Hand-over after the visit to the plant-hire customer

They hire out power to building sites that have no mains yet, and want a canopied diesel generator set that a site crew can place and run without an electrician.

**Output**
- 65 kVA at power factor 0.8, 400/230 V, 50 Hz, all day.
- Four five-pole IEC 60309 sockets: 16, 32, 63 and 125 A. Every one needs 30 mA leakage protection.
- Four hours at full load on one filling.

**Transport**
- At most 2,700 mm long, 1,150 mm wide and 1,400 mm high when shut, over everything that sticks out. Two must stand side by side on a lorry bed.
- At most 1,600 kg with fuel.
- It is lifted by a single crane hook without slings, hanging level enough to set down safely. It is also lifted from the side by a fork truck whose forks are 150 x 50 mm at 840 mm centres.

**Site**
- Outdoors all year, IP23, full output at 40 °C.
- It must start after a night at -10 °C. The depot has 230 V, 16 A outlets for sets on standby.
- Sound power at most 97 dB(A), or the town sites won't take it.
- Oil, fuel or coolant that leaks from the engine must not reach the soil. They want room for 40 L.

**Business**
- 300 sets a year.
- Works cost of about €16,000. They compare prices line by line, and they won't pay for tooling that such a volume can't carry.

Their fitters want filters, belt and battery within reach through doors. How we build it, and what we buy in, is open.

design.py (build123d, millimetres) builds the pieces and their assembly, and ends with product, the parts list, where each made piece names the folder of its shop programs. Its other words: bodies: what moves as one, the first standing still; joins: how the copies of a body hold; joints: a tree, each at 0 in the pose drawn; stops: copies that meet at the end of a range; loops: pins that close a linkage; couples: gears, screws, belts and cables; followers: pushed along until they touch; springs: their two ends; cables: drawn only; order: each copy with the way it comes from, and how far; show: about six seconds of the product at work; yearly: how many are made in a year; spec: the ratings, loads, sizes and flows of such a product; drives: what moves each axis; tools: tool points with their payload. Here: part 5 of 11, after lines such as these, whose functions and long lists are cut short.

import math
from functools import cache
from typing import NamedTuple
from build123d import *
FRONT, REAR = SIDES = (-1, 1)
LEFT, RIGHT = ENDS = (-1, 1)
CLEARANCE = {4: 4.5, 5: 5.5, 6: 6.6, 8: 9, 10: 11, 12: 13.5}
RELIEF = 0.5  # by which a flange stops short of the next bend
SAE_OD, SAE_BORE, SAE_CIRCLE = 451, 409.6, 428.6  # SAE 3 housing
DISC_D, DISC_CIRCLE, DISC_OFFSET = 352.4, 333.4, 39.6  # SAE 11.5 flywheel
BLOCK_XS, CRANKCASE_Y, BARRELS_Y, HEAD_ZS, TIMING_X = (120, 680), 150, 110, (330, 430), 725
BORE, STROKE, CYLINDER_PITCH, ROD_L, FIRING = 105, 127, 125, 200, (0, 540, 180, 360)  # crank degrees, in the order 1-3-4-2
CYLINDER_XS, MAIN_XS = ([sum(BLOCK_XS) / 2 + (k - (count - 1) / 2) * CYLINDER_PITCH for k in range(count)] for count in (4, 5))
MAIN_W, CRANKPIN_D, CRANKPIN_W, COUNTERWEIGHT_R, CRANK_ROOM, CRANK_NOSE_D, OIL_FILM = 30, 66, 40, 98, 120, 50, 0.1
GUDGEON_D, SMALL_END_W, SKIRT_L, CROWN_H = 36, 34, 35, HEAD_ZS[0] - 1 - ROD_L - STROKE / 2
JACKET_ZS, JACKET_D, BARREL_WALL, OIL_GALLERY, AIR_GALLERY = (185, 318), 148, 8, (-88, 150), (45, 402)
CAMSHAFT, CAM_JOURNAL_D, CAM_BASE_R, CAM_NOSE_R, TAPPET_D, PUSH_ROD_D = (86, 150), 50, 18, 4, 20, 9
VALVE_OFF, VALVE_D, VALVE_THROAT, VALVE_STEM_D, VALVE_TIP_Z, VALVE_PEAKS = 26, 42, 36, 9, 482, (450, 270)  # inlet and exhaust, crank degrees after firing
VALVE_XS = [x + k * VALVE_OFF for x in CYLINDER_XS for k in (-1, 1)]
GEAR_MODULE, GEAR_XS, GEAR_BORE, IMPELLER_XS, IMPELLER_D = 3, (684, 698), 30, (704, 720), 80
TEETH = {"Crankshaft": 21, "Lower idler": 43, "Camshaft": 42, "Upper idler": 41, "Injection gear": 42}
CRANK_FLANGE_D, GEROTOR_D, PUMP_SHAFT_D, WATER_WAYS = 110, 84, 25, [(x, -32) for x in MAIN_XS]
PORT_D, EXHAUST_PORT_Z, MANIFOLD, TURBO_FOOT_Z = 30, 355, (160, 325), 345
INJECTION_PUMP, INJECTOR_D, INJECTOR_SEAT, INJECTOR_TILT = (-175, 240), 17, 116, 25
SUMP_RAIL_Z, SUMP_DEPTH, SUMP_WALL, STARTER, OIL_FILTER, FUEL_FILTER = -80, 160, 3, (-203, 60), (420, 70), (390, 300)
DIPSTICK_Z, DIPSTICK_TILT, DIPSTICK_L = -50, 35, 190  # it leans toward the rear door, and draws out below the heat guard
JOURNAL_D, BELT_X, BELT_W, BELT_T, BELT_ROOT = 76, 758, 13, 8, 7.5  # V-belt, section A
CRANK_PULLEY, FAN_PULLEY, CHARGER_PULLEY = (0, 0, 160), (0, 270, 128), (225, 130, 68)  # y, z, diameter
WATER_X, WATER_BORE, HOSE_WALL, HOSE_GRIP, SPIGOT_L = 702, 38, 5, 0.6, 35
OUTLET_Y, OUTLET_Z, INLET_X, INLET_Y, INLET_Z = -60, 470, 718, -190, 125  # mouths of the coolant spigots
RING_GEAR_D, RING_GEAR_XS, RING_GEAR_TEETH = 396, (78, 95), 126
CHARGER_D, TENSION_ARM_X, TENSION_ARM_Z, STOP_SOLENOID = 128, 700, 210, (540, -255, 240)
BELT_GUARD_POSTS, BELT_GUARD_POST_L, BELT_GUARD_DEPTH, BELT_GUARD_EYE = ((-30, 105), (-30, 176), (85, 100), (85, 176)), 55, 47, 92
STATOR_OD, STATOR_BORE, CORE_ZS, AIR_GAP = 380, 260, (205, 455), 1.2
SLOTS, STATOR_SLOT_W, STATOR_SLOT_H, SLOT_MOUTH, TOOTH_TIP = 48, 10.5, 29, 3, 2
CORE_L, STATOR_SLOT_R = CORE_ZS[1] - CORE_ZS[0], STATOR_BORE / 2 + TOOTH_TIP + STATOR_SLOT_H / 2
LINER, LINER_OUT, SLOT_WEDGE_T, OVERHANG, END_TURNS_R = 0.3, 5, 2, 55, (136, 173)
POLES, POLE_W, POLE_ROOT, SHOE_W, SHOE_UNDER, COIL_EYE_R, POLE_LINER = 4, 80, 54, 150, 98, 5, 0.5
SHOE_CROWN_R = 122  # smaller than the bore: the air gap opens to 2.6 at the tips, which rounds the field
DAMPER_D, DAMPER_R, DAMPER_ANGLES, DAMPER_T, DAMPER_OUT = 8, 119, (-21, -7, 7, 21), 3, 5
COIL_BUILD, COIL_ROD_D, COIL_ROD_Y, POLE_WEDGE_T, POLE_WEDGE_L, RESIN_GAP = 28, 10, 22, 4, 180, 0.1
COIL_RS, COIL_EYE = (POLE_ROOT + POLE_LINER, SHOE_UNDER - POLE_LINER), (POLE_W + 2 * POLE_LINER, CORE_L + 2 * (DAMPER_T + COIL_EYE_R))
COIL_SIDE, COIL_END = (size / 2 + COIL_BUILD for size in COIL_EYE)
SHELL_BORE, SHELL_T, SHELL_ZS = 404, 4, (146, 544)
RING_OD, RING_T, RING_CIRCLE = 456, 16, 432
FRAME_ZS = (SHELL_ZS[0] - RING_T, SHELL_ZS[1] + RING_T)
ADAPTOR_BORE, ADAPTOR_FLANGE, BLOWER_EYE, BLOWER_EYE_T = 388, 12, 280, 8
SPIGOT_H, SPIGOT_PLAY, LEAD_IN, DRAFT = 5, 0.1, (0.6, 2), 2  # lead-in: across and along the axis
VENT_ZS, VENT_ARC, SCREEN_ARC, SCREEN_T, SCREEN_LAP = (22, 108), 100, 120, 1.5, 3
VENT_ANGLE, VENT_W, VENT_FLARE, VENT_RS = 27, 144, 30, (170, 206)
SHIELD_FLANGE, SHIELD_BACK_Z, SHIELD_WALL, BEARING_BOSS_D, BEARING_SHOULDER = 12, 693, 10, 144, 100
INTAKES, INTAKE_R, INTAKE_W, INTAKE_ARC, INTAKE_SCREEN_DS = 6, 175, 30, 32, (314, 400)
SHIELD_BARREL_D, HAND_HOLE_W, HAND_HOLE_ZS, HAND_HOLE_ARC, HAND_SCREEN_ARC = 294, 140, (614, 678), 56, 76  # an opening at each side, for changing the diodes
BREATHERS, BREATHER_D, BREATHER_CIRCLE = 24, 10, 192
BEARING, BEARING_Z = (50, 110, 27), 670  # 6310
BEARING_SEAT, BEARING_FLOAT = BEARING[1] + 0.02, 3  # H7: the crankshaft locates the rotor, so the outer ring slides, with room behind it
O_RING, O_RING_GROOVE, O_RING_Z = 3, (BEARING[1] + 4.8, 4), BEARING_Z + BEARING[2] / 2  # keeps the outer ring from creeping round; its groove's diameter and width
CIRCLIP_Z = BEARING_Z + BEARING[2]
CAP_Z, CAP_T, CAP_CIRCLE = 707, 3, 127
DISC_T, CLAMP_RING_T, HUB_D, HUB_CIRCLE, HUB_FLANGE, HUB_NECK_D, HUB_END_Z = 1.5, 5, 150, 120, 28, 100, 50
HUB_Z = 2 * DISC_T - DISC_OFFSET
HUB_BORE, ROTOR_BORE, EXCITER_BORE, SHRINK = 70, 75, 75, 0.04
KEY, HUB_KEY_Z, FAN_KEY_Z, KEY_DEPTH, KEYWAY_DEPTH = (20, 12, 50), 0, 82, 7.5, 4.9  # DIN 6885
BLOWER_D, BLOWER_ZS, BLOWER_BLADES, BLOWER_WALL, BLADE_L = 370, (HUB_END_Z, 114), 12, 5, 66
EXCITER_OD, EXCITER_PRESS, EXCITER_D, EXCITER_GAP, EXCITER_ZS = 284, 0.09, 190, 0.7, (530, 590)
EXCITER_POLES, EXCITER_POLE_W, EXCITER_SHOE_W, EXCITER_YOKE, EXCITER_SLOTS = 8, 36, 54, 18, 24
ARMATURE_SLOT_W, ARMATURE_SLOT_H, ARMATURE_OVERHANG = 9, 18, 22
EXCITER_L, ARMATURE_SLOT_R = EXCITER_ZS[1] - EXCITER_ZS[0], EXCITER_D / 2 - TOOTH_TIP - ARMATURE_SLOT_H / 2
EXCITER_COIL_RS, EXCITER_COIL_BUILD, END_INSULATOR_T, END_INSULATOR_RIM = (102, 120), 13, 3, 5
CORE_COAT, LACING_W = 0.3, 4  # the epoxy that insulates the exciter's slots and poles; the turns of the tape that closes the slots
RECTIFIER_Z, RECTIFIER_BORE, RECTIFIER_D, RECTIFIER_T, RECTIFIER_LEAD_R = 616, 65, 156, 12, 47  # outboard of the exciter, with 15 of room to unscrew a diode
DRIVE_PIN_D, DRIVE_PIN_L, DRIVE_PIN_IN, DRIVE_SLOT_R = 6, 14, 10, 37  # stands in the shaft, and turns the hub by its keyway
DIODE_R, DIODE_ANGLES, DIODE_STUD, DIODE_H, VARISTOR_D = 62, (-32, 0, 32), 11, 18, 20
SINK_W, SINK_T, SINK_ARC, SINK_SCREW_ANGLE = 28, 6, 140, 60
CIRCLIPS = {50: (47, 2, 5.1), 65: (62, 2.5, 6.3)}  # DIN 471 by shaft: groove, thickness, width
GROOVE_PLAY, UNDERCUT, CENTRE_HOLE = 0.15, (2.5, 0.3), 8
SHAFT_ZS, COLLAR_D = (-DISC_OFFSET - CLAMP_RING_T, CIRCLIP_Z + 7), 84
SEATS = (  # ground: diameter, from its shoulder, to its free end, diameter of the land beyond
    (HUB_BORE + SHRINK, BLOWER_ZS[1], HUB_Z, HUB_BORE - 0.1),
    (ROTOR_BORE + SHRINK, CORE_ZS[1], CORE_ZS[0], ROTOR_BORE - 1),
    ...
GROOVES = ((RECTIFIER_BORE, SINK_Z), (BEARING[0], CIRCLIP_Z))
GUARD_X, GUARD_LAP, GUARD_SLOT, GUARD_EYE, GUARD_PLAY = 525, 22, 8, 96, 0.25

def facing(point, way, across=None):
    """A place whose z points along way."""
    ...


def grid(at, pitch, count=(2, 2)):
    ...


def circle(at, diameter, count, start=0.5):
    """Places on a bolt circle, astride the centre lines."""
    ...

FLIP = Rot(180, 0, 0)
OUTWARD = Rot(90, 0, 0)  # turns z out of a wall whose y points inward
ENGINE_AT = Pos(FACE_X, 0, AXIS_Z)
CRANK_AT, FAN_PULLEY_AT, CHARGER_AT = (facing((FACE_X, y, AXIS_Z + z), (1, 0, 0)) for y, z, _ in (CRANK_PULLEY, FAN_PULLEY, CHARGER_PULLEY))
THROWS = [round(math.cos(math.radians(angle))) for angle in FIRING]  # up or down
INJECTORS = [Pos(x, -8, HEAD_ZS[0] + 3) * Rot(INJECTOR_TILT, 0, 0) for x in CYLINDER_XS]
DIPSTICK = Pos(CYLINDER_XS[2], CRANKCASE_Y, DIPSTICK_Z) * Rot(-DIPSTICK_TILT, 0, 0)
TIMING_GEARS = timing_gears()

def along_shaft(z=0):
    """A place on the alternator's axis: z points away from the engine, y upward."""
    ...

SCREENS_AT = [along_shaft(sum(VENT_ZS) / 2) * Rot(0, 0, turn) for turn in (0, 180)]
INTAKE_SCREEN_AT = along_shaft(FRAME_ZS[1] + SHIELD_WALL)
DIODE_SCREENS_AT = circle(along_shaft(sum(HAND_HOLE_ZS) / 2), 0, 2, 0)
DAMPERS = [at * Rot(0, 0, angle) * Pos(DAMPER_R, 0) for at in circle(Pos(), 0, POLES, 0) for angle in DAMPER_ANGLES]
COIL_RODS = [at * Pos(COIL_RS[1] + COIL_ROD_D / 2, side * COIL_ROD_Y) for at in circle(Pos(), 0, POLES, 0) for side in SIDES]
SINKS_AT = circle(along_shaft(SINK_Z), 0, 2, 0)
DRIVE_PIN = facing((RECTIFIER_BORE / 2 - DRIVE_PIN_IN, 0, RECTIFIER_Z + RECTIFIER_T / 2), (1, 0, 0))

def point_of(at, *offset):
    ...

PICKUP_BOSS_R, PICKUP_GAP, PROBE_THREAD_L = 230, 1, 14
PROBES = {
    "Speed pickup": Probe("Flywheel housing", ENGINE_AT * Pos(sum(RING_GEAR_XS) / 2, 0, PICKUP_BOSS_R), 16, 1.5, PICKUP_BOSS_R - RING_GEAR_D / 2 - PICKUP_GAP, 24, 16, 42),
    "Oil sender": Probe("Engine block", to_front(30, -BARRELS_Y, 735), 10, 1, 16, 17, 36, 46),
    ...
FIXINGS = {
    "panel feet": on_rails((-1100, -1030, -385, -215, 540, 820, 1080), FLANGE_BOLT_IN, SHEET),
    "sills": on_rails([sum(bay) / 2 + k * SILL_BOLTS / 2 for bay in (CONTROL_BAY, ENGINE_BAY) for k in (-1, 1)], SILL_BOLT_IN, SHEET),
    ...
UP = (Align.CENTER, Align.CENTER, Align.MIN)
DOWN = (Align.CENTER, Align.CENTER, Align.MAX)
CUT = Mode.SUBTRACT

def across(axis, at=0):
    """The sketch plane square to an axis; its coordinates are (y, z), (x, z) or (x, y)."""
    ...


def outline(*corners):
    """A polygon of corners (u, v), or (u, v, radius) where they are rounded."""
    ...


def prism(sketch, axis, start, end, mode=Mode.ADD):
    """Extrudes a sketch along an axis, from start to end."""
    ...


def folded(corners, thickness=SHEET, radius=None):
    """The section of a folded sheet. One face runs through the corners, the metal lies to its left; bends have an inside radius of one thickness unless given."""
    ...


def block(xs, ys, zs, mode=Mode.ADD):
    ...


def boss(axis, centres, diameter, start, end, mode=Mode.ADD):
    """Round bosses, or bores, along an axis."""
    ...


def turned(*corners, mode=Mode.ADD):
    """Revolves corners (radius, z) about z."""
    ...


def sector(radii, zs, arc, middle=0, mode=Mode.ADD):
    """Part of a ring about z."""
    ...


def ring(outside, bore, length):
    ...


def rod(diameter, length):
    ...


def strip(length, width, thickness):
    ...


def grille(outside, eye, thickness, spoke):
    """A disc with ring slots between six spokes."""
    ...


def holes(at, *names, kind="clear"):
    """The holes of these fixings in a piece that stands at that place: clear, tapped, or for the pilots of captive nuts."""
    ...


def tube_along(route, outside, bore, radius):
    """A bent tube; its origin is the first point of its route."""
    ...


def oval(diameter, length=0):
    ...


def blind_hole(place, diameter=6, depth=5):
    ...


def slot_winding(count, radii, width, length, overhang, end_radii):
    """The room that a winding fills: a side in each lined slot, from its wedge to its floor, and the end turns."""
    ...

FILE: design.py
def spigot(bore, face, way):
    """Corners (radius, z) of a spigot for that bore, from its shoulder to its lead-in."""
    radius, tip = (bore - SPIGOT_PLAY) / 2, face + way * SPIGOT_H
    return [(radius, face), (radius, tip - way * LEAD_IN[1]), (radius - LEAD_IN[0], tip)]


def mouth(bore, face, way):
    """Corners (radius, z) of the lead-in of a bore that runs that way from a face."""
    return [(bore / 2 + LEAD_IN[0], face), (bore / 2, face + way * LEAD_IN[1])]


ADAPTOR_OUTSIDE = [
    *spigot(SAE_BORE, 0, -1)[::-1], (SAE_OD / 2, 0), (SAE_OD / 2, ADAPTOR_FLANGE), (SHELL_BORE / 2 + 2, ADAPTOR_FLANGE), (SHELL_BORE / 2, ADAPTOR_FLANGE + 4),
    (SHELL_BORE / 2, FRAME_ZS[0] - ADAPTOR_FLANGE - 4), (SHELL_BORE / 2 + 2, FRAME_ZS[0] - ADAPTOR_FLANGE), (RING_OD / 2, FRAME_ZS[0] - ADAPTOR_FLANGE), (RING_OD / 2, FRAME_ZS[0]), *spigot(SHELL_BORE, FRAME_ZS[0], 1),
]


def adaptor_inside(past=0):
    """Corners of the cored bore, with the ring that leads the air to the fan's eye."""
    bore, eye, z = ADAPTOR_BORE / 2, BLOWER_EYE / 2, FRAME_ZS[0] - ADAPTOR_FLANGE
    return [(bore, FRAME_ZS[0] + SPIGOT_H + past), (bore, z + BLOWER_EYE_T, 4), (eye, z + BLOWER_EYE_T, 3), (eye, z, 3), (bore, z, 4), (bore, -SPIGOT_H - past)]


def air_outlets():
    """Two windows at each side, flared so that the pattern draws along x."""
    with BuildPart() as window:
        for radius in VENT_RS:
            flare, draft = (2 * (radius - VENT_RS[0]) * math.tan(math.radians(angle)) for angle in (VENT_FLARE, DRAFT))
            with BuildSketch(across("X", radius)):
                with Locations((0, sum(VENT_ZS) / 2)):
                    RectangleRounded(VENT_W + flare, VENT_ZS[1] - VENT_ZS[0] + draft, 8)
        loft(ruled=True)
    return [Rot(0, 0, middle + k * VENT_ANGLE) * window.part for middle in (0, 180) for k in (-1, 1)]


def make_adaptor():
    """SAE 3 adaptor, with the cooling air's outlets at both sides."""
    with BuildPart() as adaptor:
        turned(*ADAPTOR_OUTSIDE, *adaptor_inside())
        add(air_outlets(), mode=CUT)
        holes(along_shaft(), "housing", "adaptor")
        holes(along_shaft(), "screens", kind="tapped")
    return adaptor.part


@cache
def make_vent_screen():
    half = (VENT_ZS[1] - VENT_ZS[0]) / 2 + SCREEN_LAP
    with BuildPart() as screen:
        sector((SHELL_BORE / 2, SHELL_BORE / 2 + SCREEN_T), (-half, half), SCREEN_ARC)
        with PolarLocations(SHELL_BORE / 2, 29, 1 - VENT_ARC / 2, VENT_ARC - 2, endpoint=True):
            Box(10, GUARD_SLOT, 2 * half - 20, mode=CUT)
        holes(SCREENS_AT[0], "screens")
    return screen.part


SHIELD_BACK, SHIELD_CAP, SHIELD_NOSE, SHIELD_STEP, SHIELD_BOSS, SHIELD_STOP = (z - FRAME_ZS[1] for z in (SHIELD_BACK_Z, CAP_Z, *EXCITER_ZS, BEARING_Z - 3, CIRCLIP_Z + BEARING_FLOAT))
SHIELD_RIM = [*spigot(SHELL_BORE, 0, -1)[::-1], (RING_OD / 2, 0), (RING_OD / 2, SHIELD_FLANGE)]
SHIELD_OUTSIDE = [  # as cast
    (SHELL_BORE / 2 + 2, SHIELD_FLANGE), (SHELL_BORE / 2, SHIELD_WALL), (EXCITER_OD / 2 + SHIELD_WALL, SHIELD_WALL, 4),
    (EXCITER_OD / 2 + SHIELD_WALL - 2.5, SHIELD_BACK, 10), (BEARING_BOSS_D / 2 + 1, SHIELD_BACK, 4), (BEARING_BOSS_D / 2, SHIELD_CAP),
]
SHIELD_BARREL = [(SHIELD_BARREL_D / 2, SHIELD_BACK), (SHIELD_BARREL_D / 2, SHIELD_STEP + 16), (SHIELD_BARREL_D / 2 + 6, SHIELD_STEP + 10)]  # turned, for the hand holes' screens
SHIELD_BORE = [(BEARING_SHOULDER / 2, SHIELD_CAP), (BEARING_SHOULDER / 2, SHIELD_STOP), (BEARING_SEAT / 2, SHIELD_STOP), *mouth(BEARING_SEAT, SHIELD_BOSS, 1)[::-1]]
SHIELD_GROOVE = [(diameter / 2, O_RING_Z - FRAME_ZS[1] + k * O_RING_GROOVE[1] / 2) for diameter, k in ((BEARING_SHOULDER, -1), (O_RING_GROOVE[0], -1), (O_RING_GROOVE[0], 1), (BEARING_SHOULDER, 1))]
SHIELD_INSIDE = [  # as cast
    (BEARING_BOSS_D / 2 - 2, SHIELD_BOSS, 3), (BEARING_BOSS_D / 2, SHIELD_BACK - SHIELD_WALL, 4), (EXCITER_OD / 2 - 7, SHIELD_BACK - SHIELD_WALL, 5), (EXCITER_OD / 2 - 5, SHIELD_STEP),
]
SHIELD_SEAT = [(EXCITER_OD / 2, SHIELD_STEP), *mouth(EXCITER_OD, SHIELD_NOSE, 1)[::-1]]
SHIELD_FACE = [(EXCITER_OD / 2 + SHIELD_WALL - 1, SHIELD_NOSE), (EXCITER_OD / 2 + SHIELD_WALL, 0, 4), (SHELL_BORE / 2 - 9, 0, 2), (SHELL_BORE / 2 - 8, -SPIGOT_H)]  # as cast


def air_intakes():
    with BuildPart() as window:
        with BuildSketch():
            with BuildLine(mode=Mode.PRIVATE):
                arc = CenterArc((0, 0), INTAKE_R, -INTAKE_ARC / 2, INTAKE_ARC)
            SlotArc(arc, INTAKE_W)
        extrude(amount=SHIELD_WALL, taper=-DRAFT)
    return [at * window.part for at in circle(Pos(), 0, INTAKES)]


def hand_holes():
    with BuildPart() as opening:
        with BuildSketch(across("X", BREATHER_CIRCLE / 2)):
            with Locations((0, sum(HAND_HOLE_ZS) / 2 - FRAME_ZS[1])):
                RectangleRounded(HAND_HOLE_W, HAND_HOLE_ZS[1] - HAND_HOLE_ZS[0], 12)
        extrude(amount=INTAKE_R - BREATHER_CIRCLE / 2)
    return [at * opening.part for at in circle(Pos(), 0, 2, 0)]


def make_end_shield():
    """Carries the bearing and the exciter's field, lets the cooling air in, and a ring spanner to the diodes."""
    with BuildPart() as shield:
        turned(*SHIELD_RIM, *SHIELD_OUTSIDE, *SHIELD_BORE, *SHIELD_INSIDE, *SHIELD_SEAT, *SHIELD_FACE)
        turned(*SHIELD_GROOVE, mode=CUT)
        turned(*SHIELD_BARREL, (SHIELD_BARREL[-1][0], SHIELD_BACK), mode=CUT)
        add(air_intakes() + hand_holes(), mode=CUT)
        with Locations((0, 0, SHIELD_BACK)), PolarLocations(BREATHER_CIRCLE / 2, BREATHERS):
            Cylinder(BREATHER_D / 2, SHIELD_WALL, align=DOWN, mode=CUT)
        holes(along_shaft(FRAME_ZS[1]), "shield")
        holes(along_shaft(FRAME_ZS[1]), "bearing cap", kind="tapped")
        for place in FIXINGS["diode screens"].places:
            blind_hole(along_shaft(FRAME_ZS[1]).inverse() * place, 5, 2 * SHIELD_WALL)  # M5
        with PolarLocations(INTAKE_R, INTAKES // 2):
            Cylinder(2.5, SHIELD_WALL, align=UP, mode=CUT)  # M5
    return shield.part


def make_intake_screen():
    with BuildPart() as screen:
        add(grille(*INTAKE_SCREEN_DS[::-1], SCREEN_T, 24))
        holes(INTAKE_SCREEN_AT, "intake screen")
    return screen.part


def make_diode_screen():
    half = (HAND_HOLE_ZS[1] - HAND_HOLE_ZS[0]) / 2 + SCREEN_LAP
    with BuildPart() as screen:
        sector((SHIELD_BARREL_D / 2, SHIELD_BARREL_D / 2 + SCREEN_T), (-half, half), HAND_SCREEN_ARC)
        with PolarLocations(SHIELD_BARREL_D / 2, 12, 3 - HAND_HOLE_ARC / 2, HAND_HOLE_ARC - 6, endpoint=True):
            Box(10, GUARD_SLOT, 2 * half - 20, mode=CUT)
        holes(DIODE_SCREENS_AT[0], "diode screens")
    return screen.part


def make_bearing_cap():
    with BuildPart() as cap:
        Cylinder(BEARING_BOSS_D / 2 + 2, CAP_T, align=UP)
        holes(along_shaft(CAP_Z), "bearing cap")
    return cap.part


def make_exciter_field_core():
    bore = EXCITER_D / 2 + EXCITER_GAP
    with BuildPart() as core:
        with BuildSketch():
            Circle((EXCITER_OD + EXCITER_PRESS) / 2)
            Circle(EXCITER_OD / 2 - EXCITER_YOKE, mode=CUT)
            with PolarLocations(EXCITER_COIL_RS[0], EXCITER_POLES):
                Rectangle(EXCITER_OD / 2 - EXCITER_COIL_RS[0] - 5, EXCITER_POLE_W, align=(Align.MIN, Align.CENTER))
                Rectangle(12, EXCITER_SHOE_W, align=(Align.MAX, Align.CENTER))
            Circle(bore, mode=CUT)
        extrude(amount=EXCITER_L)
    return core.part


@cache
def make_exciter_coil():
    eye, height = (EXCITER_POLE_W + 2 * CORE_COAT, EXCITER_L + 2 * END_INSULATOR_T), EXCITER_COIL_RS[1] - EXCITER_COIL_RS[0] - 2 * CORE_COAT
    with BuildPart() as coil:
        with BuildSketch(Plane.YZ):
            RectangleRounded(*(size + 2 * EXCITER_COIL_BUILD for size in eye), END_INSULATOR_T + EXCITER_COIL_BUILD)
            RectangleRounded(*eye, END_INSULATOR_T, mode=CUT)
        extrude(amount=height)
    return coil.part


@cache
def make_end_insulator():
    """The exciter's coils turn over it, clear of the edges of the laminations."""
    root = EXCITER_OD / 2 - EXCITER_YOKE
    with BuildPart() as insulator:
        with BuildSketch():
            Circle(root + END_INSULATOR_RIM)
            Circle(root, mode=CUT)
            with PolarLocations(EXCITER_COIL_RS[0], EXCITER_POLES):
                Rectangle(root - EXCITER_COIL_RS[0] + 1, EXCITER_POLE_W - 2 * END_INSULATOR_T, align=(Align.MIN, Align.CENTER))
        extrude(amount=END_INSULATOR_T)
    return insulator.part


# ---------------------------------------------------------------- Alternator: rotor
def shaft_outline(stock=0):
    """Corners (radius, z) from end to end, without grooves; stock is left on the seats for grinding."""
    corners, lands = [], [SEATS[1][3], COLLAR_D, COLLAR_D, SEATS[2][3], SEATS[3][3]]
    for (diameter, shoulder, end, land), behind in zip(SEATS, lands):
        way, taper = 1 if end > shoulder else -1, LEAD_IN[1] * (1 + 2 * stock / (diameter - land))
        step = [(behind / 2, shoulder - way * RELIEF), (behind / 2 - RELIEF, shoulder), (diameter / 2 + stock, shoulder), (diameter / 2 + stock, end - way * taper), (land / 2, end)]
        corners += step[::way]
    (first, _), (last, _) = corners[0], corners[-1]
    return [(first - 1, SHAFT_ZS[0]), (first, SHAFT_ZS[0] + 1), *corners, (last, SHAFT_ZS[1] - 1), (last - 1, SHAFT_ZS[1])]


def shaft_grooves():
    """Root diameter and both ends of the undercuts at the shoulders and of the circlips' grooves."""
    undercuts = [(round(diameter) - 2 * UNDERCUT[1], *sorted((shoulder, shoulder + math.copysign(UNDERCUT[0], end - shoulder)))) for diameter, shoulder, end, _ in SEATS]
    return undercuts + [(CIRCLIPS[size][0], z, z + CIRCLIPS[size][1] + GROOVE_PLAY) for size, z in GROOVES]


def make_rotor_shaft():
    cone = CENTRE_HOLE / 2 / math.tan(math.radians(30))
    with BuildPart() as shaft:
        turned((0, SHAFT_ZS[0] + cone), (CENTRE_HOLE / 2, SHAFT_ZS[0]), *shaft_outline(), (CENTRE_HOLE / 2, SHAFT_ZS[1]), (0, SHAFT_ZS[1] - cone))
        for root, start, end in shaft_grooves():
            turned((root / 2, start), (COLLAR_D / 2, start), (COLLAR_D / 2, end), (root / 2, end), mode=CUT)
        with BuildSketch(across("X", HUB_BORE / 2 - KEY_DEPTH)):
            with Locations((0, HUB_KEY_Z), (0, FAN_KEY_Z)):
                SlotOverall(KEY[2], KEY[0], rotation=90)
        extrude(amount=KEY[1], mode=CUT)
        with Locations(DRIVE_PIN * Pos(0, 0, -2)):
            Cylinder(DRIVE_PIN_D / 2, DRIVE_PIN_L, align=UP, mode=CUT)
    return shaft.part


@cache
def make_key():
    with BuildPart() as key:
        with BuildSketch(Plane.YZ):
            SlotOverall(KEY[2], KEY[0], rotation=90)
        extrude(amount=KEY[1])
    return key.part


def make_drive_pin():
    with BuildPart() as pin:
        Cylinder((DRIVE_PIN_D + 0.01) / 2, DRIVE_PIN_L, align=UP)  # m6
        chamfer(pin.edges().filter_by(GeomType.CIRCLE), 0.4)
    return pin.part


def keyway(length):
    block((0, HUB_BORE / 2 + KEYWAY_DEPTH), (-KEY[0] / 2, KEY[0] / 2), (0, length), CUT)


def pole_star(pole_width, inset, bore):
    """The outline of the four poles, an inset under their crowns, with the holes for damper bars and coil rods."""
    with BuildSketch() as shoe:
        Rectangle(STATOR_BORE / 2 - SHOE_UNDER, SHOE_W, align=(Align.MIN, Align.CENTER))
        with Locations((STATOR_BORE / 2 - AIR_GAP - SHOE_CROWN_R - SHOE_UNDER, 0)):
            Circle(SHOE_CROWN_R - inset, mode=Mode.INTERSECT)
    with BuildSketch() as star:
        Rectangle(2 * POLE_ROOT, 2 * POLE_ROOT)
        with PolarLocations(SHOE_UNDER, POLES):
            Rectangle(SHOE_UNDER, pole_width, align=(Align.MAX, Align.CENTER))
            add(shoe.sketch)
        Circle(bore / 2, mode=CUT)
        for places, diameter in ((DAMPERS, DAMPER_D), (COIL_RODS, COIL_ROD_D)):
            with Locations(*places):
                Circle((diameter + RESIN_GAP) / 2, mode=CUT)
    return star.sketch


def make_rotor_core():
    with BuildPart() as core:
        prism(pole_star(POLE_W, 0, ROTOR_BORE), "Z", 0, CORE_L)
    return core.part


@cache
def make_damper_plate():
    """Shorts the damper bars at each end of the core."""
    with BuildPart() as plate:
        prism(pole_star(POLE_W - 4, AIR_GAP, COLLAR_D + 2), "Z", 0, DAMPER_T)
    return plate.part


@cache
def make_damper_bar():
    return rod(DAMPER_D, CORE_L + 2 * DAMPER_OUT)


@cache
def make_coil_rod():
    """Holds a coil's overhang against its own swing."""
    return rod(COIL_ROD_D, 2 * COIL_END)


@cache
def make_coil_former():
    return strip(COIL_RS[1] - COIL_RS[0], COIL_EYE[0] - 2 * COIL_EYE_R, COIL_EYE_R)


@cache
def make_pole_liner():
    """Keeps a coil's side off the pole's root, flank and shoe, and off the damper plates."""
    height, half = SHOE_UNDER - POLE_ROOT, CORE_L / 2 + DAMPER_T
    with BuildPart() as liner:
        prism(folded([(0, POLE_ROOT - POLE_W / 2), (0, 0), (height, 0), (height, POLE_LINER + COIL_BUILD)], POLE_LINER), "Z", -half, half)
    return liner.part


def coil_eye(width, length, radius, height, ease):
    """The room in a coil, along x; it widens at both ends for the folds of the liners."""
    with BuildPart() as eye:
        for x, grow in ((0, ease), (ease, 0), (height - ease, 0), (height, ease)):
            with BuildSketch(across("X", x)):
                RectangleRounded(width + 2 * grow, length + 2 * grow, radius + grow)
        loft(ruled=True)
    return eye.part


@cache
def make_pole_wedge():
    """An angle that braces two coils' sides and bears under their pole shoes; air passes through it."""
    leg, wall = SHOE_UNDER - COIL_SIDE, POLE_WEDGE_T
    with BuildPart() as wedge:
        prism(outline((0, 0), (leg, 0), (leg, wall), (wall, wall), (wall, leg), (0, leg)), "Z", -POLE_WEDGE_L / 2, POLE_WEDGE_L / 2)
    return wedge.part


@cache
def make_pole_coil():
    """Wound in layers that step back toward the pole's root, to clear its neighbours."""
    build, root_build, height = COIL_BUILD, POLE_ROOT - POLE_W / 2 - 2, COIL_RS[1] - COIL_RS[0]
    with BuildPart() as coil:
        for x, thick in ((0, root_build), (build - root_build, build), (height, build)):
            with BuildSketch(across("X", x)):
                RectangleRounded(*(size + 2 * thick for size in COIL_EYE), COIL_EYE_R + thick)
        loft(ruled=True)
        add(coil_eye(*COIL_EYE, COIL_EYE_R, height, POLE_LINER), mode=CUT)
    return coil.part


def make_exciter_armature_core():
    with BuildPart() as core:
        with BuildSketch():
            Circle(EXCITER_D / 2)
            Circle(EXCITER_BORE / 2, mode=CUT)
            with PolarLocations(RECTIFIER_LEAD_R, 2, 90):  # for the leads to the pole coils
                Circle(CLEARANCE[6] / 2, mode=CUT)
            with PolarLocations(ARMATURE_SLOT_R, EXCITER_SLOTS):
                Rectangle(ARMATURE_SLOT_H, ARMATURE_SLOT_W, mode=CUT)
            with PolarLocations(EXCITER_D / 2, EXCITER_SLOTS):
                Rectangle(3 * TOOTH_TIP, SLOT_MOUTH, mode=CUT)
        extrude(amount=EXCITER_L)
    return core.part


def make_exciter_winding():
    floor, top = ARMATURE_SLOT_R - ARMATURE_SLOT_H / 2, ARMATURE_SLOT_R + ARMATURE_SLOT_H / 2
    return slot_winding(EXCITER_SLOTS, (top - SLOT_WEDGE_T, floor + CORE_COAT), ARMATURE_SLOT_W - 2 * CORE_COAT, EXCITER_L, ARMATURE_OVERHANG, (floor - 7, top - SLOT_WEDGE_T - LINER))


def make_armature_lacing():
    """Glass tape, laced to and fro under the tooth tips; it sets with the varnish, and holds the winding in its slots."""
    radius = ARMATURE_SLOT_R + (ARMATURE_SLOT_H - SLOT_WEDGE_T) / 2
    with BuildPart() as lacing:
        with Locations((0, 0, EXCITER_L / 2)), PolarLocations(radius, EXCITER_SLOTS):
            Box(SLOT_WEDGE_T, ARMATURE_SLOT_W - 2 * CORE_COAT, EXCITER_L + 2 * LINER_OUT)
        for end, z in zip(ENDS, (LACING_W / 2 - LINER_OUT, EXCITER_L + LINER_OUT - LACING_W / 2)):
            with Locations((0, 0, z)), PolarLocations(radius, EXCITER_SLOTS // 2, end * 180 / EXCITER_SLOTS):
                Box(SLOT_WEDGE_T, math.tau * radius / EXCITER_SLOTS, LACING_W)
    return lacing.part


RECTIFIER_HUB_BORE = [*mouth(RECTIFIER_BORE, 0, 1), (RECTIFIER_BORE / 2, RECTIFIER_T)]
RECTIFIER_HOLES = [*(at * Rot(0, 0, angle) * Pos(DIODE_R, 0) for at in circle(Pos(), 0, 2, 0) for angle in DIODE_ANGLES), *circle(Pos(), 2 * RECTIFIER_LEAD_R, 2)]


def make_rectifier_hub():
    """Insulates the two heat sinks; the diodes' studs end in its holes, and the field leads pass through it."""
    with BuildPart() as hub:
        turned(*RECTIFIER_HUB_BORE, (RECTIFIER_D / 2, RECTIFIER_T), (RECTIFIER_D / 2, 0))
        with Locations(*RECTIFIER_HOLES):
            Cylinder(CLEARANCE[6] / 2, RECTIFIER_T, align=UP, mode=CUT)
        prism(slot_between((0, 0), (DRIVE_SLOT_R, 0), DRIVE_PIN_D), "Z", 0, RECTIFIER_T, CUT)
        holes(along_shaft(RECTIFIER_Z), "heat sinks")
    return hub.part


@cache
def make_heat_sink():
    """Carries three diodes, and is one pole of the rotating bridge. Its screws are tapped through it, so that their nuts clamp metal only."""
    with BuildPart() as sink:
        sector((DIODE_R - SINK_W / 2, DIODE_R + SINK_W / 2), (0, SINK_T), SINK_ARC)
        with Locations(*RECTIFIER_HOLES[:len(DIODE_ANGLES)]):
            Cylinder(3, SINK_T, align=UP, mode=CUT)  # M6
        holes(SINKS_AT[0], "heat sinks", kind="tapped")
    return sink.part


@cache
def make_diode():
    with BuildPart() as diode:
        Cylinder(3, DIODE_STUD, align=DOWN)
        hexagon(17, 0, 4)
        Cylinder(6.5, 10, align=UP)
        Box(1.5, 6, DIODE_H, align=UP)
        boss("X", [(0, DIODE_H - 3.5)], 3.6, -1, 1, CUT)
    return diode.part


@cache
def make_varistor():
    with BuildPart() as varistor:
        turned((0, 0), (VARISTOR_D / 2, 0, 1.5), (VARISTOR_D / 2, 5, 1.5), (0, 5))
    return varistor.part


BLOWER_H, HUB_L = BLOWER_ZS[1] - BLOWER_ZS[0], HUB_END_Z - HUB_Z
BLOWER_BORE = [*mouth(HUB_BORE, BLOWER_H, -1), (HUB_BORE / 2, 0)]
HUB_OUTSIDE = [(HUB_D / 2 - 1, 0), (HUB_D / 2, 1), (HUB_D / 2, HUB_FLANGE - 1), (HUB_D / 2 - 1, HUB_FLANGE), (HUB_NECK_D / 2, HUB_FLANGE, 2), (HUB_NECK_D / 2, HUB_L - 1), (HUB_NECK_D / 2 - 1, HUB_L)]
HUB_INSIDE = [*mouth(HUB_BORE, HUB_L, -1), (HUB_BORE / 2, 0)]


def fan_casting(bore, stock=0):
    """Back plate, hub and radial blades round the corners of a bore; stock stands on the rim, the back and the hub's end."""
    rim = BLOWER_D / 2
    with BuildPart() as fan:
        turned((rim + 1.2 * stock, -stock), (rim + stock, BLOWER_WALL), (HUB_NECK_D / 2, BLOWER_WALL, 5), (HUB_NECK_D / 2 - 3, BLOWER_H + stock), *bore)
        with BuildSketch(Plane.XY.offset(BLOWER_WALL)):
            with PolarLocations(rim - 5 - BLADE_L / 2, BLOWER_BLADES):
                SlotOverall(BLADE_L, BLOWER_WALL + 3)
        extrude(amount=BLOWER_H - BLOWER_WALL, taper=DRAFT)
        fillet(fan.edges().filter_by_position(Axis.Z, BLOWER_WALL - 0.01, BLOWER_WALL + 0.01).filter_by(lambda edge: edge.length < BLADE_L), 3)
    return fan.part


def make_rotor_fan():
    with BuildPart() as fan:
        add(fan_casting(BLOWER_BORE))
        keyway(BLOWER_H)
    return fan.part


def make_coupling_hub():
    with BuildPart() as hub:
        turned(*HUB_OUTSIDE, *HUB_INSIDE)
        keyway(HUB_L)
        with PolarLocations(HUB_CIRCLE / 2, 8, 22.5):
            Cylinder(6, HUB_FLANGE, align=UP, mode=CUT)  # M12
    return hub.part


@cache
def make_coupling_disc():
    """SAE 11.5 disc."""
    with BuildPart() as disc:
        add(ring(DISC_D - SPIGOT_PLAY, HUB_BORE, DISC_T))
        holes(along_shaft(-DISC_OFFSET), "flywheel", "hub")
    return disc.part


def make_clamp_ring():
    with BuildPart() as part:
        add(ring(HUB_D, HUB_BORE + 1, CLAMP_RING_T))
        holes(along_shaft(-DISC_OFFSET - CLAMP_RING_T), "hub")
    return part.part


def make_bearing_inner_ring():
    return ring(69.2, BEARING[0], BEARING[2])


def make_bearing_outer_ring():
    return ring(BEARING[1], 69.3, BEARING[2])


def make_bearing_o_ring():
    with BuildPart() as seal:
        Torus((BEARING[1] + O_RING_GROOVE[0]) / 4, O_RING / 2)
    return seal.part


def circlip(shaft):
    groove, thickness, width = CIRCLIPS[shaft]
    with BuildPart() as clip:
        sector((groove / 2, groove / 2 + width), (0, thickness), 340)
    return clip.part


# ---------------------------------------------------------------- Engine, bought complete
def bolt_heads(places, flats):
    """The heads of the engine's own bolts."""
    with BuildPart(mode=Mode.PRIVATE) as head:
        hexagon(flats, -1, flats / 2)
    with Locations(*places):
        add(head.part)


def port_holes(host):
    for fitting in PROBES.values():
        if fitting.host == host:
            blind_hole(ENGINE_AT.inverse() * fitting.at, fitting.thread, fitting.reach + 2)


def slot_between(start, end, width):
    span = Vector(end) - Vector(start)
    return Pos(Vector(start) + span / 2) * Rot(0, 0, math.degrees(math.atan2(span.Y, span.X))) * oval(width, span.length + width)


def spur_gear(teeth):
    radius, root = GEAR_MODULE * teeth / 2, 1.25 * GEAR_MODULE
    flank = [(-root - 1, 0.85 * GEAR_MODULE), (0, 0.74 * GEAR_MODULE), (GEAR_MODULE, 0.3 * GEAR_MODULE)]
    with BuildSketch() as gear:
        Circle(radius - root)
        with PolarLocations(radius, teeth):
            Polygon(*((u, -v) for u, v in flank), *flank[::-1], align=None)
    return gear.sketch

def make_engine_block():
    cylinders, deck, bay = [(x, 0) for x in CYLINDER_XS], HEAD_ZS[0], (CYLINDER_PITCH - MAIN_W) / 2
    with BuildPart() as engine:
        half = [(CRANKCASE_Y, SUMP_RAIL_Z), (CRANKCASE_Y, 110, 30), (BARRELS_Y, 170, 30), (BARRELS_Y, deck)]
        prism(outline(*half, *((-corner[0], *corner[1:]) for corner in half[::-1])), "X", *BLOCK_XS)
        with BuildSketch(across("Z", JACKET_ZS[0])):  # the front wall follows the barrels
            with Locations(*((x, -BARRELS_Y) for x in CYLINDER_XS)):
                Rectangle(CYLINDER_PITCH - 12, 80)
            with Locations(*cylinders):
                Circle(JACKET_D / 2 + 12, mode=CUT)
        extrude(amount=100, mode=CUT)
        for fitting in (PROBES["Oil sender"], PROBES["Block heater"]):
            boss("Y", [point_of(ENGINE_AT.inverse() * fitting.at)[::2]], fitting.flats + 12, -BARRELS_Y, -JACKET_D / 3)
        boss("Y", [(x, 250) for x in CYLINDER_XS[1:]], 46, -JACKET_D / 2 - 18, -JACKET_D / 3)  # core plugs
        boss("Y", [(x, 250) for x in CYLINDER_XS[1:]], 36, -JACKET_D / 2 - 18, -JACKET_D / 2 - 13, CUT)
        for side in SIDES:  # the crankcase is thin between its ribs and pads
            with BuildSketch(across("Y", side * CRANKCASE_Y)):
                with Locations(*((x, 15) for x in CYLINDER_XS[:2])):
                    RectangleRounded(CYLINDER_PITCH - 14, 150, 14)
                with Locations((MAIN_XS[2] + 45, -5)):
                    RectangleRounded(76, 110, 14)
            extrude(amount=CRANKCASE_Y - CRANK_ROOM - BARREL_WALL, both=True, mode=CUT)
        block((620, BLOCK_XS[1]), (BARRELS_Y, CHARGER_PULLEY[0] - 70), (CHARGER_PULLEY[1] - 25, CHARGER_PULLEY[1] + 25))  # pad of the charging alternator
        with Locations(DIPSTICK):
            Cylinder(11, 50)
            Cylinder(5, DIPSTICK_L, align=UP)
            with Locations(Pos(0, 0, DIPSTICK_L + 11) * OUTWARD):
                Cylinder(15, 6)
                Cylinder(10, 6, mode=CUT)
        half = [(CRANK_ROOM, SUMP_RAIL_Z), (CRANK_ROOM, 70, 20), (58, 128)]
        for x in CYLINDER_XS:
            prism(outline(*half, *((-corner[0], *corner[1:]) for corner in half[::-1])), "X", x - bay, x + bay, CUT)
        for side in SIDES:  # beside the main bearing caps
            block((CYLINDER_XS[0], CYLINDER_XS[-1]), (side * 70, side * CRANK_ROOM), (SUMP_RAIL_Z, 0), CUT)
        with BuildSketch(across("Z", JACKET_ZS[0])):
            with Locations(*cylinders):
                Circle(JACKET_D / 2)
                Circle(BORE / 2 + BARREL_WALL, mode=CUT)
        extrude(amount=JACKET_ZS[1] - JACKET_ZS[0], mode=CUT)
        boss("X", [FAN_PULLEY[:2]], WATER_BORE - 6, MAIN_XS[-1], BLOCK_XS[1], CUT)  # from the water pump
        boss("Z", WATER_WAYS, 10, JACKET_ZS[1], deck, CUT)
        boss("Z", cylinders, BORE, 0, deck, CUT)
        boss("X", [(0, 0)], JOURNAL_D + OIL_FILM, *BLOCK_XS, CUT)
        boss("X", [CAMSHAFT], CAM_JOURNAL_D + OIL_FILM, MAIN_XS[0] - MAIN_W / 2 - OIL_FILM, BLOCK_XS[1], CUT)
        boss("Z", [(x, CAMSHAFT[0]) for x in VALVE_XS], TAPPET_D + OIL_FILM, CAMSHAFT[1], CAMSHAFT[1] + 85, CUT)
        boss("Z", [(x, CAMSHAFT[0]) for x in VALVE_XS], PUSH_ROD_D + 2, CAMSHAFT[1], deck, CUT)
        boss("X", [OIL_GALLERY], 14, BLOCK_XS[0] + BARREL_WALL, BLOCK_XS[1] - BARREL_WALL, CUT)
        with Locations(*(facing((x, 0, 0), (0, *OIL_GALLERY)) for x in MAIN_XS)):  # oil to the main bearings
            Cylinder(3, math.hypot(*OIL_GALLERY), align=UP, mode=CUT)
        port_holes("Engine block")
        holes(ENGINE_AT, "engine feet", "heat guard", "block clips", "block earth", "head earth", kind="tapped")
    return engine.part


def make_cylinder_head():
    """With the air gallery, the ports, the thermostat housing and both lifting eyes."""
    (face, top), water = HEAD_ZS, (WATER_X, OUTLET_Y)
    with BuildPart() as head:
        block(BLOCK_XS, (-BARRELS_Y, BARRELS_Y), HEAD_ZS)
        chamfer(head.edges().filter_by(Axis.X), 2)
        block((BLOCK_XS[1], TIMING_X + 4), (OUTLET_Y - 32, OUTLET_Y + 32), (face, OUTLET_Z - SPIGOT_L))
        boss("Z", [water], WATER_BORE, top, OUTLET_Z)
        for x, y in ((BLOCK_XS[0] - 8, -30), (BLOCK_XS[1], 50)):
            prism(outline((y - 28, 390), (y + 28, 390), (y + 28, 500, 27), (y - 28, 500, 27)), "X", x, x + 8)
            boss("X", [(y, 472)], 30, x, x + 8, CUT)
        bolt_heads([(x, -75, top) for x in MAIN_XS], 19)
        block((BLOCK_XS[0] + 12, BLOCK_XS[1] - 12), (-92, -26), (face + 14, top - 14), CUT)  # coolant
        boss("X", [(OUTLET_Y, (face + top) / 2)], WATER_BORE - 8, MAIN_XS[-1], WATER_X, CUT)
        boss("Z", [water], WATER_BORE - 6, face + 20, OUTLET_Z, CUT)
        boss("Z", WATER_WAYS, 10, face, face + 14, CUT)
        with Locations(*INJECTORS):
            with Locations((0, 0, 20)):
                Cylinder(INJECTOR_D / 2 + 4, INJECTOR_SEAT - 20, align=UP)
                Cylinder(INJECTOR_D / 2, INJECTOR_SEAT, align=UP, mode=CUT)
            Cylinder(4, 40, mode=CUT)
        boss("X", [AIR_GALLERY], VALVE_THROAT, BLOCK_XS[0] + 18, MAIN_XS[-1], CUT)
        boss("Y", [(CYLINDER_XS[0], AIR_GALLERY[1])], PORT_D, AIR_GALLERY[0], BARRELS_Y, CUT)
        for x in CYLINDER_XS:
            prism(slot_between((x - VALVE_OFF, 0), (x - VALVE_OFF, AIR_GALLERY[0]), PORT_D - 2), "Z", face + 42, AIR_GALLERY[1], CUT)
            boss("Z", [(x - VALVE_OFF, 0)], PORT_D, face, face + 60, CUT)
            for ends in (((x + VALVE_OFF, 0), (x, 55)), ((x, 55), (x, BARRELS_Y))):
                prism(slot_between(*ends, PORT_D), "Z", EXHAUST_PORT_Z - 12, EXHAUST_PORT_Z + 12, CUT)
        with Locations(*((x, 0, face) for x in VALVE_XS)):
            Cylinder(VALVE_D / 2 + 1, 3, align=UP, mode=CUT)
            Cylinder(VALVE_THROAT / 2, 18, align=UP, mode=CUT)
            Cylinder((VALVE_STEM_D + OIL_FILM) / 2, top - face, align=UP, mode=CUT)
            with Locations((0, 0, 3)):
                Cone(VALVE_D / 2 + OIL_FILM, VALVE_THROAT / 2 + OIL_FILM, 3, align=UP, mode=CUT)
        boss("Z", [(x, CAMSHAFT[0]) for x in VALVE_XS], PUSH_ROD_D + 2, face, top, CUT)
        port_holes("Cylinder head")
        holes(ENGINE_AT, "head clips", kind="tapped")
    return head.part


def make_flywheel_housing():
    """SAE 3."""
    depth = BLOCK_XS[0]
    with BuildPart() as housing:
        revolve(outline((0, 0), (0, SAE_OD / 2), (30, SAE_OD / 2), (38, SAE_BORE / 2 + 9), (depth, SAE_BORE / 2 + 9, 16), (depth, 0)), Axis.X)
        with BuildSketch(across("X", 30)):
            with PolarLocations(SAE_OD / 2 - 9, 12, 15):
                Rectangle(16, 12)
        extrude(amount=depth - 50)
        boss("X", [STARTER], 108, RING_GEAR_XS[1], depth)
        boss("X", [STARTER], 58, RING_GEAR_XS[0] - 10, depth)
        boss("Z", [(sum(RING_GEAR_XS) / 2, 0)], 32, SAE_BORE / 2, PICKUP_BOSS_R)
        boss("X", [(0, 0)], SAE_BORE, 0, depth - 12, CUT)
        boss("X", [STARTER], 46, RING_GEAR_XS[0] - 4, depth, CUT)
        boss("X", [(0, 0)], CRANK_FLANGE_D + 2 * OIL_FILM, 0, depth, CUT)
        port_holes("Flywheel housing")
        holes(ENGINE_AT, "housing", kind="tapped")
    return housing.part


def make_timing_case():
    """Holds the gears, the oil pump and the water pump, and the slotted arm that tightens the belt."""
    back, pump, inlet = BLOCK_XS[1], FAN_PULLEY[:2], (INLET_X, INLET_Y)
    centres = {name: point_of(at)[:2] for name, (_, at) in TIMING_GEARS.items()}
    gear_room, (wet_from, wet_to) = GEAR_MODULE * (max(TEETH.values()) + 2) + 1, (IMPELLER_XS[0] - 1, IMPELLER_XS[1] + 1)
    with BuildPart() as case:
        prism(outline((-110, SUMP_RAIL_Z, 40), (110, SUMP_RAIL_Z, 40), (110, 200), (70, HEAD_ZS[0], 30), (-100, HEAD_ZS[0], 40), (-190, 310), (-150, 175), (-110, 120, 40)), "X", back, TIMING_X)
        boss("X", [CAMSHAFT, INJECTION_PUMP], gear_room + 12, back, TIMING_X)
        boss("X", [pump], 100, TIMING_X, BELT_X - 15)
        boss("Z", [inlet], WATER_BORE, INLET_Z, INJECTION_PUMP[1] + 22)
        prism(Pos(175, TENSION_ARM_Z) * oval(22, 180), "X", TENSION_ARM_X, TENSION_ARM_X + 6)
        prism(Pos(CHARGER_PULLEY[0], TENSION_ARM_Z) * oval(9, 56), "X", TENSION_ARM_X, TENSION_ARM_X + 6, CUT)
        boss("X", [(0, 0), *centres.values()], gear_room, GEAR_XS[0] - OIL_FILM, GEAR_XS[1] + OIL_FILM, CUT)
        boss("X", [centres["Lower idler"], centres["Upper idler"]], GEAR_BORE - OIL_FILM, back, wet_from)
        boss("X", [CAMSHAFT, INJECTION_PUMP], GEAR_BORE + OIL_FILM, back, GEAR_XS[0], CUT)
        boss("X", [(0, 0)], CRANK_NOSE_D + OIL_FILM, back, TIMING_X, CUT)
        boss("X", [(0, -4)], GEROTOR_D + 8 + 2 * OIL_FILM, IMPELLER_XS[0] - OIL_FILM, IMPELLER_XS[1] + OIL_FILM, CUT)
        boss("Z", [inlet], WATER_BORE - 8, INLET_Z, INJECTION_PUMP[1] + 15, CUT)
        prism(slot_between((INLET_Y, INJECTION_PUMP[1]), pump, 36), "X", wet_from + 1, wet_to, CUT)
        boss("X", [pump], IMPELLER_D + 6, wet_from, wet_to, CUT)
        boss("X", [pump], WATER_BORE - 6, back, wet_from, CUT)
        boss("X", [pump], PUMP_SHAFT_D + OIL_FILM, wet_to, BELT_X, CUT)
        boss("X", BELT_GUARD_POSTS, 8, TIMING_X - 18, TIMING_X, CUT)
    return case.part


def make_sump():
    middle, length, flange = (sum(BLOCK_XS) / 2, 0), BLOCK_XS[1] - BLOCK_XS[0], 6
    drain = ENGINE_AT.inverse() * PROBES["Oil valve"].at
    with BuildPart() as sump:
        block(BLOCK_XS, (-CRANKCASE_Y, CRANKCASE_Y), (SUMP_RAIL_Z - flange, SUMP_RAIL_Z))
        fillet(sump.edges().filter_by(Axis.Z), 12)
        for wall, mode in ((0, Mode.ADD), (SUMP_WALL, CUT)):
            with BuildSketch(across("Z", SUMP_RAIL_Z)):
                with Locations(middle):
                    RectangleRounded(length - 30 - 2 * wall, 2 * (CRANK_ROOM + 8 - wall), 40 - wall)
            extrude(amount=wall - SUMP_DEPTH, taper=4, mode=mode)
        bolt_heads(grid(Pos(*middle, SUMP_RAIL_Z - flange) * FLIP, (88, 2 * CRANKCASE_Y - 20), (7, 2)), 13)
        with Locations(drain):
            Cylinder(14, PROBES["Oil valve"].reach + 2, align=DOWN)
        port_holes("Sump")
    return sump.part


def make_oil_strainer():
    """With its suction pipe to the front main bearing's wall."""
    floor, x = SUMP_RAIL_Z - SUMP_DEPTH + 14, MAIN_XS[2] + 30
    with BuildPart() as strainer:
        boss("Z", [(x, 0)], 100, floor, floor + 34)
        with Locations((MAIN_XS[-1] - 4, 0, SUMP_RAIL_Z)):
            add(tube_along([(0, 0, 0), (0, 0, -50), (-80, 0, floor + 17 - SUMP_RAIL_Z), (x + 44 - MAIN_XS[-1], 0, floor + 17 - SUMP_RAIL_Z)], 20, 17, 40))
        boss("Z", [(x, 0)], 96, floor + 1, floor + 32, CUT)
        with Locations((x, 0, floor)), GridLocations(8, 0, 9, 1):
            Box(2, 60, 4, mode=CUT)
    return strainer.part


def sheave(diameter):
    """Corners (radius, z) of a pulley's rim and groove, from the engine's side outward."""
    rim, root, floor = diameter / 2 + BELT_T / 2, diameter / 2 - BELT_T, BELT_ROOT - (BELT_W - BELT_ROOT) / 2
    return (rim, BELT_X - 12), (rim, BELT_X - BELT_W / 2), (root, BELT_X - floor / 2), (root, BELT_X + floor / 2), (rim, BELT_X + BELT_W / 2), (rim, BELT_X + 12)


def make_crankshaft():
    """Five main bearings, eight counterweights, the timing pinion and the front pulley."""
    journal, nose, flange, bay = JOURNAL_D / 2, CRANK_NOSE_D / 2, CRANK_FLANGE_D / 2, (CYLINDER_PITCH - MAIN_W) / 2 - OIL_FILM
    with BuildSketch() as web:
        Polygon((-44, STROKE / 2), (-48, 0), (-COUNTERWEIGHT_R, -45), (-COUNTERWEIGHT_R, -STROKE), (COUNTERWEIGHT_R, -STROKE), (COUNTERWEIGHT_R, -45), (48, 0), (44, STROKE / 2), align=None)
        Circle(COUNTERWEIGHT_R, mode=Mode.INTERSECT)
        with Locations((0, STROKE / 2)):
            Circle(44)
    with BuildPart() as crank:
        turned((0, RING_GEAR_XS[1]), (flange, RING_GEAR_XS[1]), (flange, BLOCK_XS[0] - 1), (journal, BLOCK_XS[0] - 1), (journal, BLOCK_XS[1] - 1), (nose, BLOCK_XS[1] - 1),
               (nose, TIMING_X + 1), (48, TIMING_X + 1), (48, BELT_X - 12), *sheave(CRANK_PULLEY[2]), (0, BELT_X + 12))
        for x, throw in zip(CYLINDER_XS, THROWS):
            prism(Rot(0, 0, 90 - 90 * throw) * web.sketch, "Z", x - bay, x + bay)
            block((-STROKE, STROKE), (-STROKE, STROKE), (x - CRANKPIN_W / 2, x + CRANKPIN_W / 2), CUT)
            boss("Z", [(0, throw * STROKE / 2)], CRANKPIN_D, x - CRANKPIN_W / 2, x + CRANKPIN_W / 2)
        prism(spur_gear(TEETH["Crankshaft"]), "Z", *GEAR_XS)
    return crank.part


def make_flywheel():
    """SAE 11.5, with its ring gear."""
    gear, (gear_from, gear_to), web = RING_GEAR_D / 2, RING_GEAR_XS, 75
    with BuildPart() as wheel:
        turned((0, web), (95, web), (95, DISC_OFFSET), (DISC_D / 2, DISC_OFFSET), (DISC_D / 2, DISC_OFFSET - 6), (186, DISC_OFFSET - 6), (186, gear_from), (gear, gear_from), (gear, gear_to), (0, gear_to))
        bolt_heads(circle(Pos(0, 0, web) * FLIP, 80, 6), 19)
        holes(CRANK_AT, "flywheel", kind="tapped")
        with BuildSketch(Plane.XY.offset(gear_from)):
            with PolarLocations(gear, RING_GEAR_TEETH):
                Polygon((-6.5, -1.3), (1, -4), (1, 4), (-6.5, 1.3), align=None)
        extrude(amount=gear_to - gear_from, mode=CUT)
    return wheel.part


def make_oil_pump_rotor():
    """On the crankshaft's nose."""
    with BuildPart() as rotor:
        with BuildSketch(across("Z", IMPELLER_XS[0])):
            Circle(GEROTOR_D / 2)
            with PolarLocations(GEROTOR_D / 2 + 3, 9):
                Circle(11, mode=CUT)
            Circle(CRANK_NOSE_D / 2, mode=CUT)
        extrude(amount=IMPELLER_XS[1] - IMPELLER_XS[0])
    return rotor.part


@cache
def make_connecting_rod():
    wide, narrow = CRANKPIN_W / 2 - OIL_FILM, SMALL_END_W / 2 - 1
    with BuildPart() as part:
        prism(outline((-20, 0), (20, 0), (14, ROD_L), (-14, ROD_L)), "X", -11, 11)
        for side in SIDES:
            prism(slot_between((0, 62), (0, ROD_L - 42), 18), "X", side * 3, side * 11, CUT)
        boss("X", [(0, 0)], CRANKPIN_D + 20, -wide, wide)
        block((-14, 14), (-48, 48), (-22, 22))
        bolt_heads(grid(Pos(0, 0, -22) * FLIP, (0, 82), (1, 2)), 13)
        boss("X", [(0, ROD_L)], GUDGEON_D + 14, -narrow, narrow)
        boss("X", [(0, 0)], CRANKPIN_D + OIL_FILM, -wide, wide, CUT)
        boss("X", [(0, ROD_L)], GUDGEON_D + OIL_FILM, -wide, wide, CUT)
    return part.part


@cache
def make_piston():
    """With its bowl, three rings and gudgeon pin."""
    radius = BORE / 2 - OIL_FILM
    land = radius - 0.5
    rings = [corner for z in (CROWN_H - 32, CROWN_H - 23, CROWN_H - 14) for corner in ((land, z), (radius, z), (radius, z + 3), (land, z + 3))]
    with BuildPart() as piston:
        turned((0, 32), (radius - 12, 32), (radius - 4, 10), (radius - 4, -SKIRT_L), (radius, -SKIRT_L), (radius, 27), (land, 27), *rings, (land, CROWN_H), (29, CROWN_H), (29, CROWN_H - 24, 7), (0, CROWN_H - 12))
        for side in SIDES:
            boss("X", [(0, 0)], GUDGEON_D + 18, side * SMALL_END_W / 2, side * (radius - 8))
        boss("X", [(0, 0)], GUDGEON_D, 6 - radius, radius - 6)
        boss("X", [(0, 0)], GUDGEON_D / 2, -BORE, BORE, CUT)
    return piston.part


def timing_gear(name):
    with BuildPart() as gear:
        prism(spur_gear(TEETH[name]), "Z", *GEAR_XS)
        boss("Z", [(0, 0)], GEAR_BORE, *GEAR_XS, CUT)
        boss("Z", circle(Pos(), 74, 4), 24, *GEAR_XS, CUT)
    return gear.part


def make_camshaft():
    """With its gear, against whose teeth the cams are timed."""
    turn = TIMING_GEARS["Camshaft"][1].orientation.Z
    with BuildSketch() as lobe:  # its nose at 45 degrees
        Circle(CAM_BASE_R)
        add(outline((0, 0), (CAM_BASE_R, 0), (CAM_BASE_R, CAM_BASE_R, CAM_NOSE_R), (0, CAM_BASE_R)))
    with BuildPart() as shaft:
        boss("Z", [(0, 0)], GEAR_BORE, MAIN_XS[0], GEAR_XS[1])
        for x in MAIN_XS:
            boss("Z", [(0, 0)], CAM_JOURNAL_D, x - MAIN_W / 2, x + MAIN_W / 2)
        for x, peak in zip(VALVE_XS, (fires + peak for fires in FIRING for peak in VALVE_PEAKS)):
            prism(Rot(0, 0, 45 + peak / 2 - turn) * lobe.sketch, "Z", x - TAPPET_D / 2, x + TAPPET_D / 2)
        add(timing_gear("Camshaft"))
    return shaft.part


@cache
def make_push_rod():
    """With its tappet."""
    length, radius = VALVE_TIP_Z - CAMSHAFT[1] - CAM_BASE_R, TAPPET_D / 2
    with BuildPart() as part:
        turned((0, 0), (radius, 0, radius - 1), (radius, 55), (PUSH_ROD_D / 2, 55), (PUSH_ROD_D / 2, length), (0, length))
    return part.part
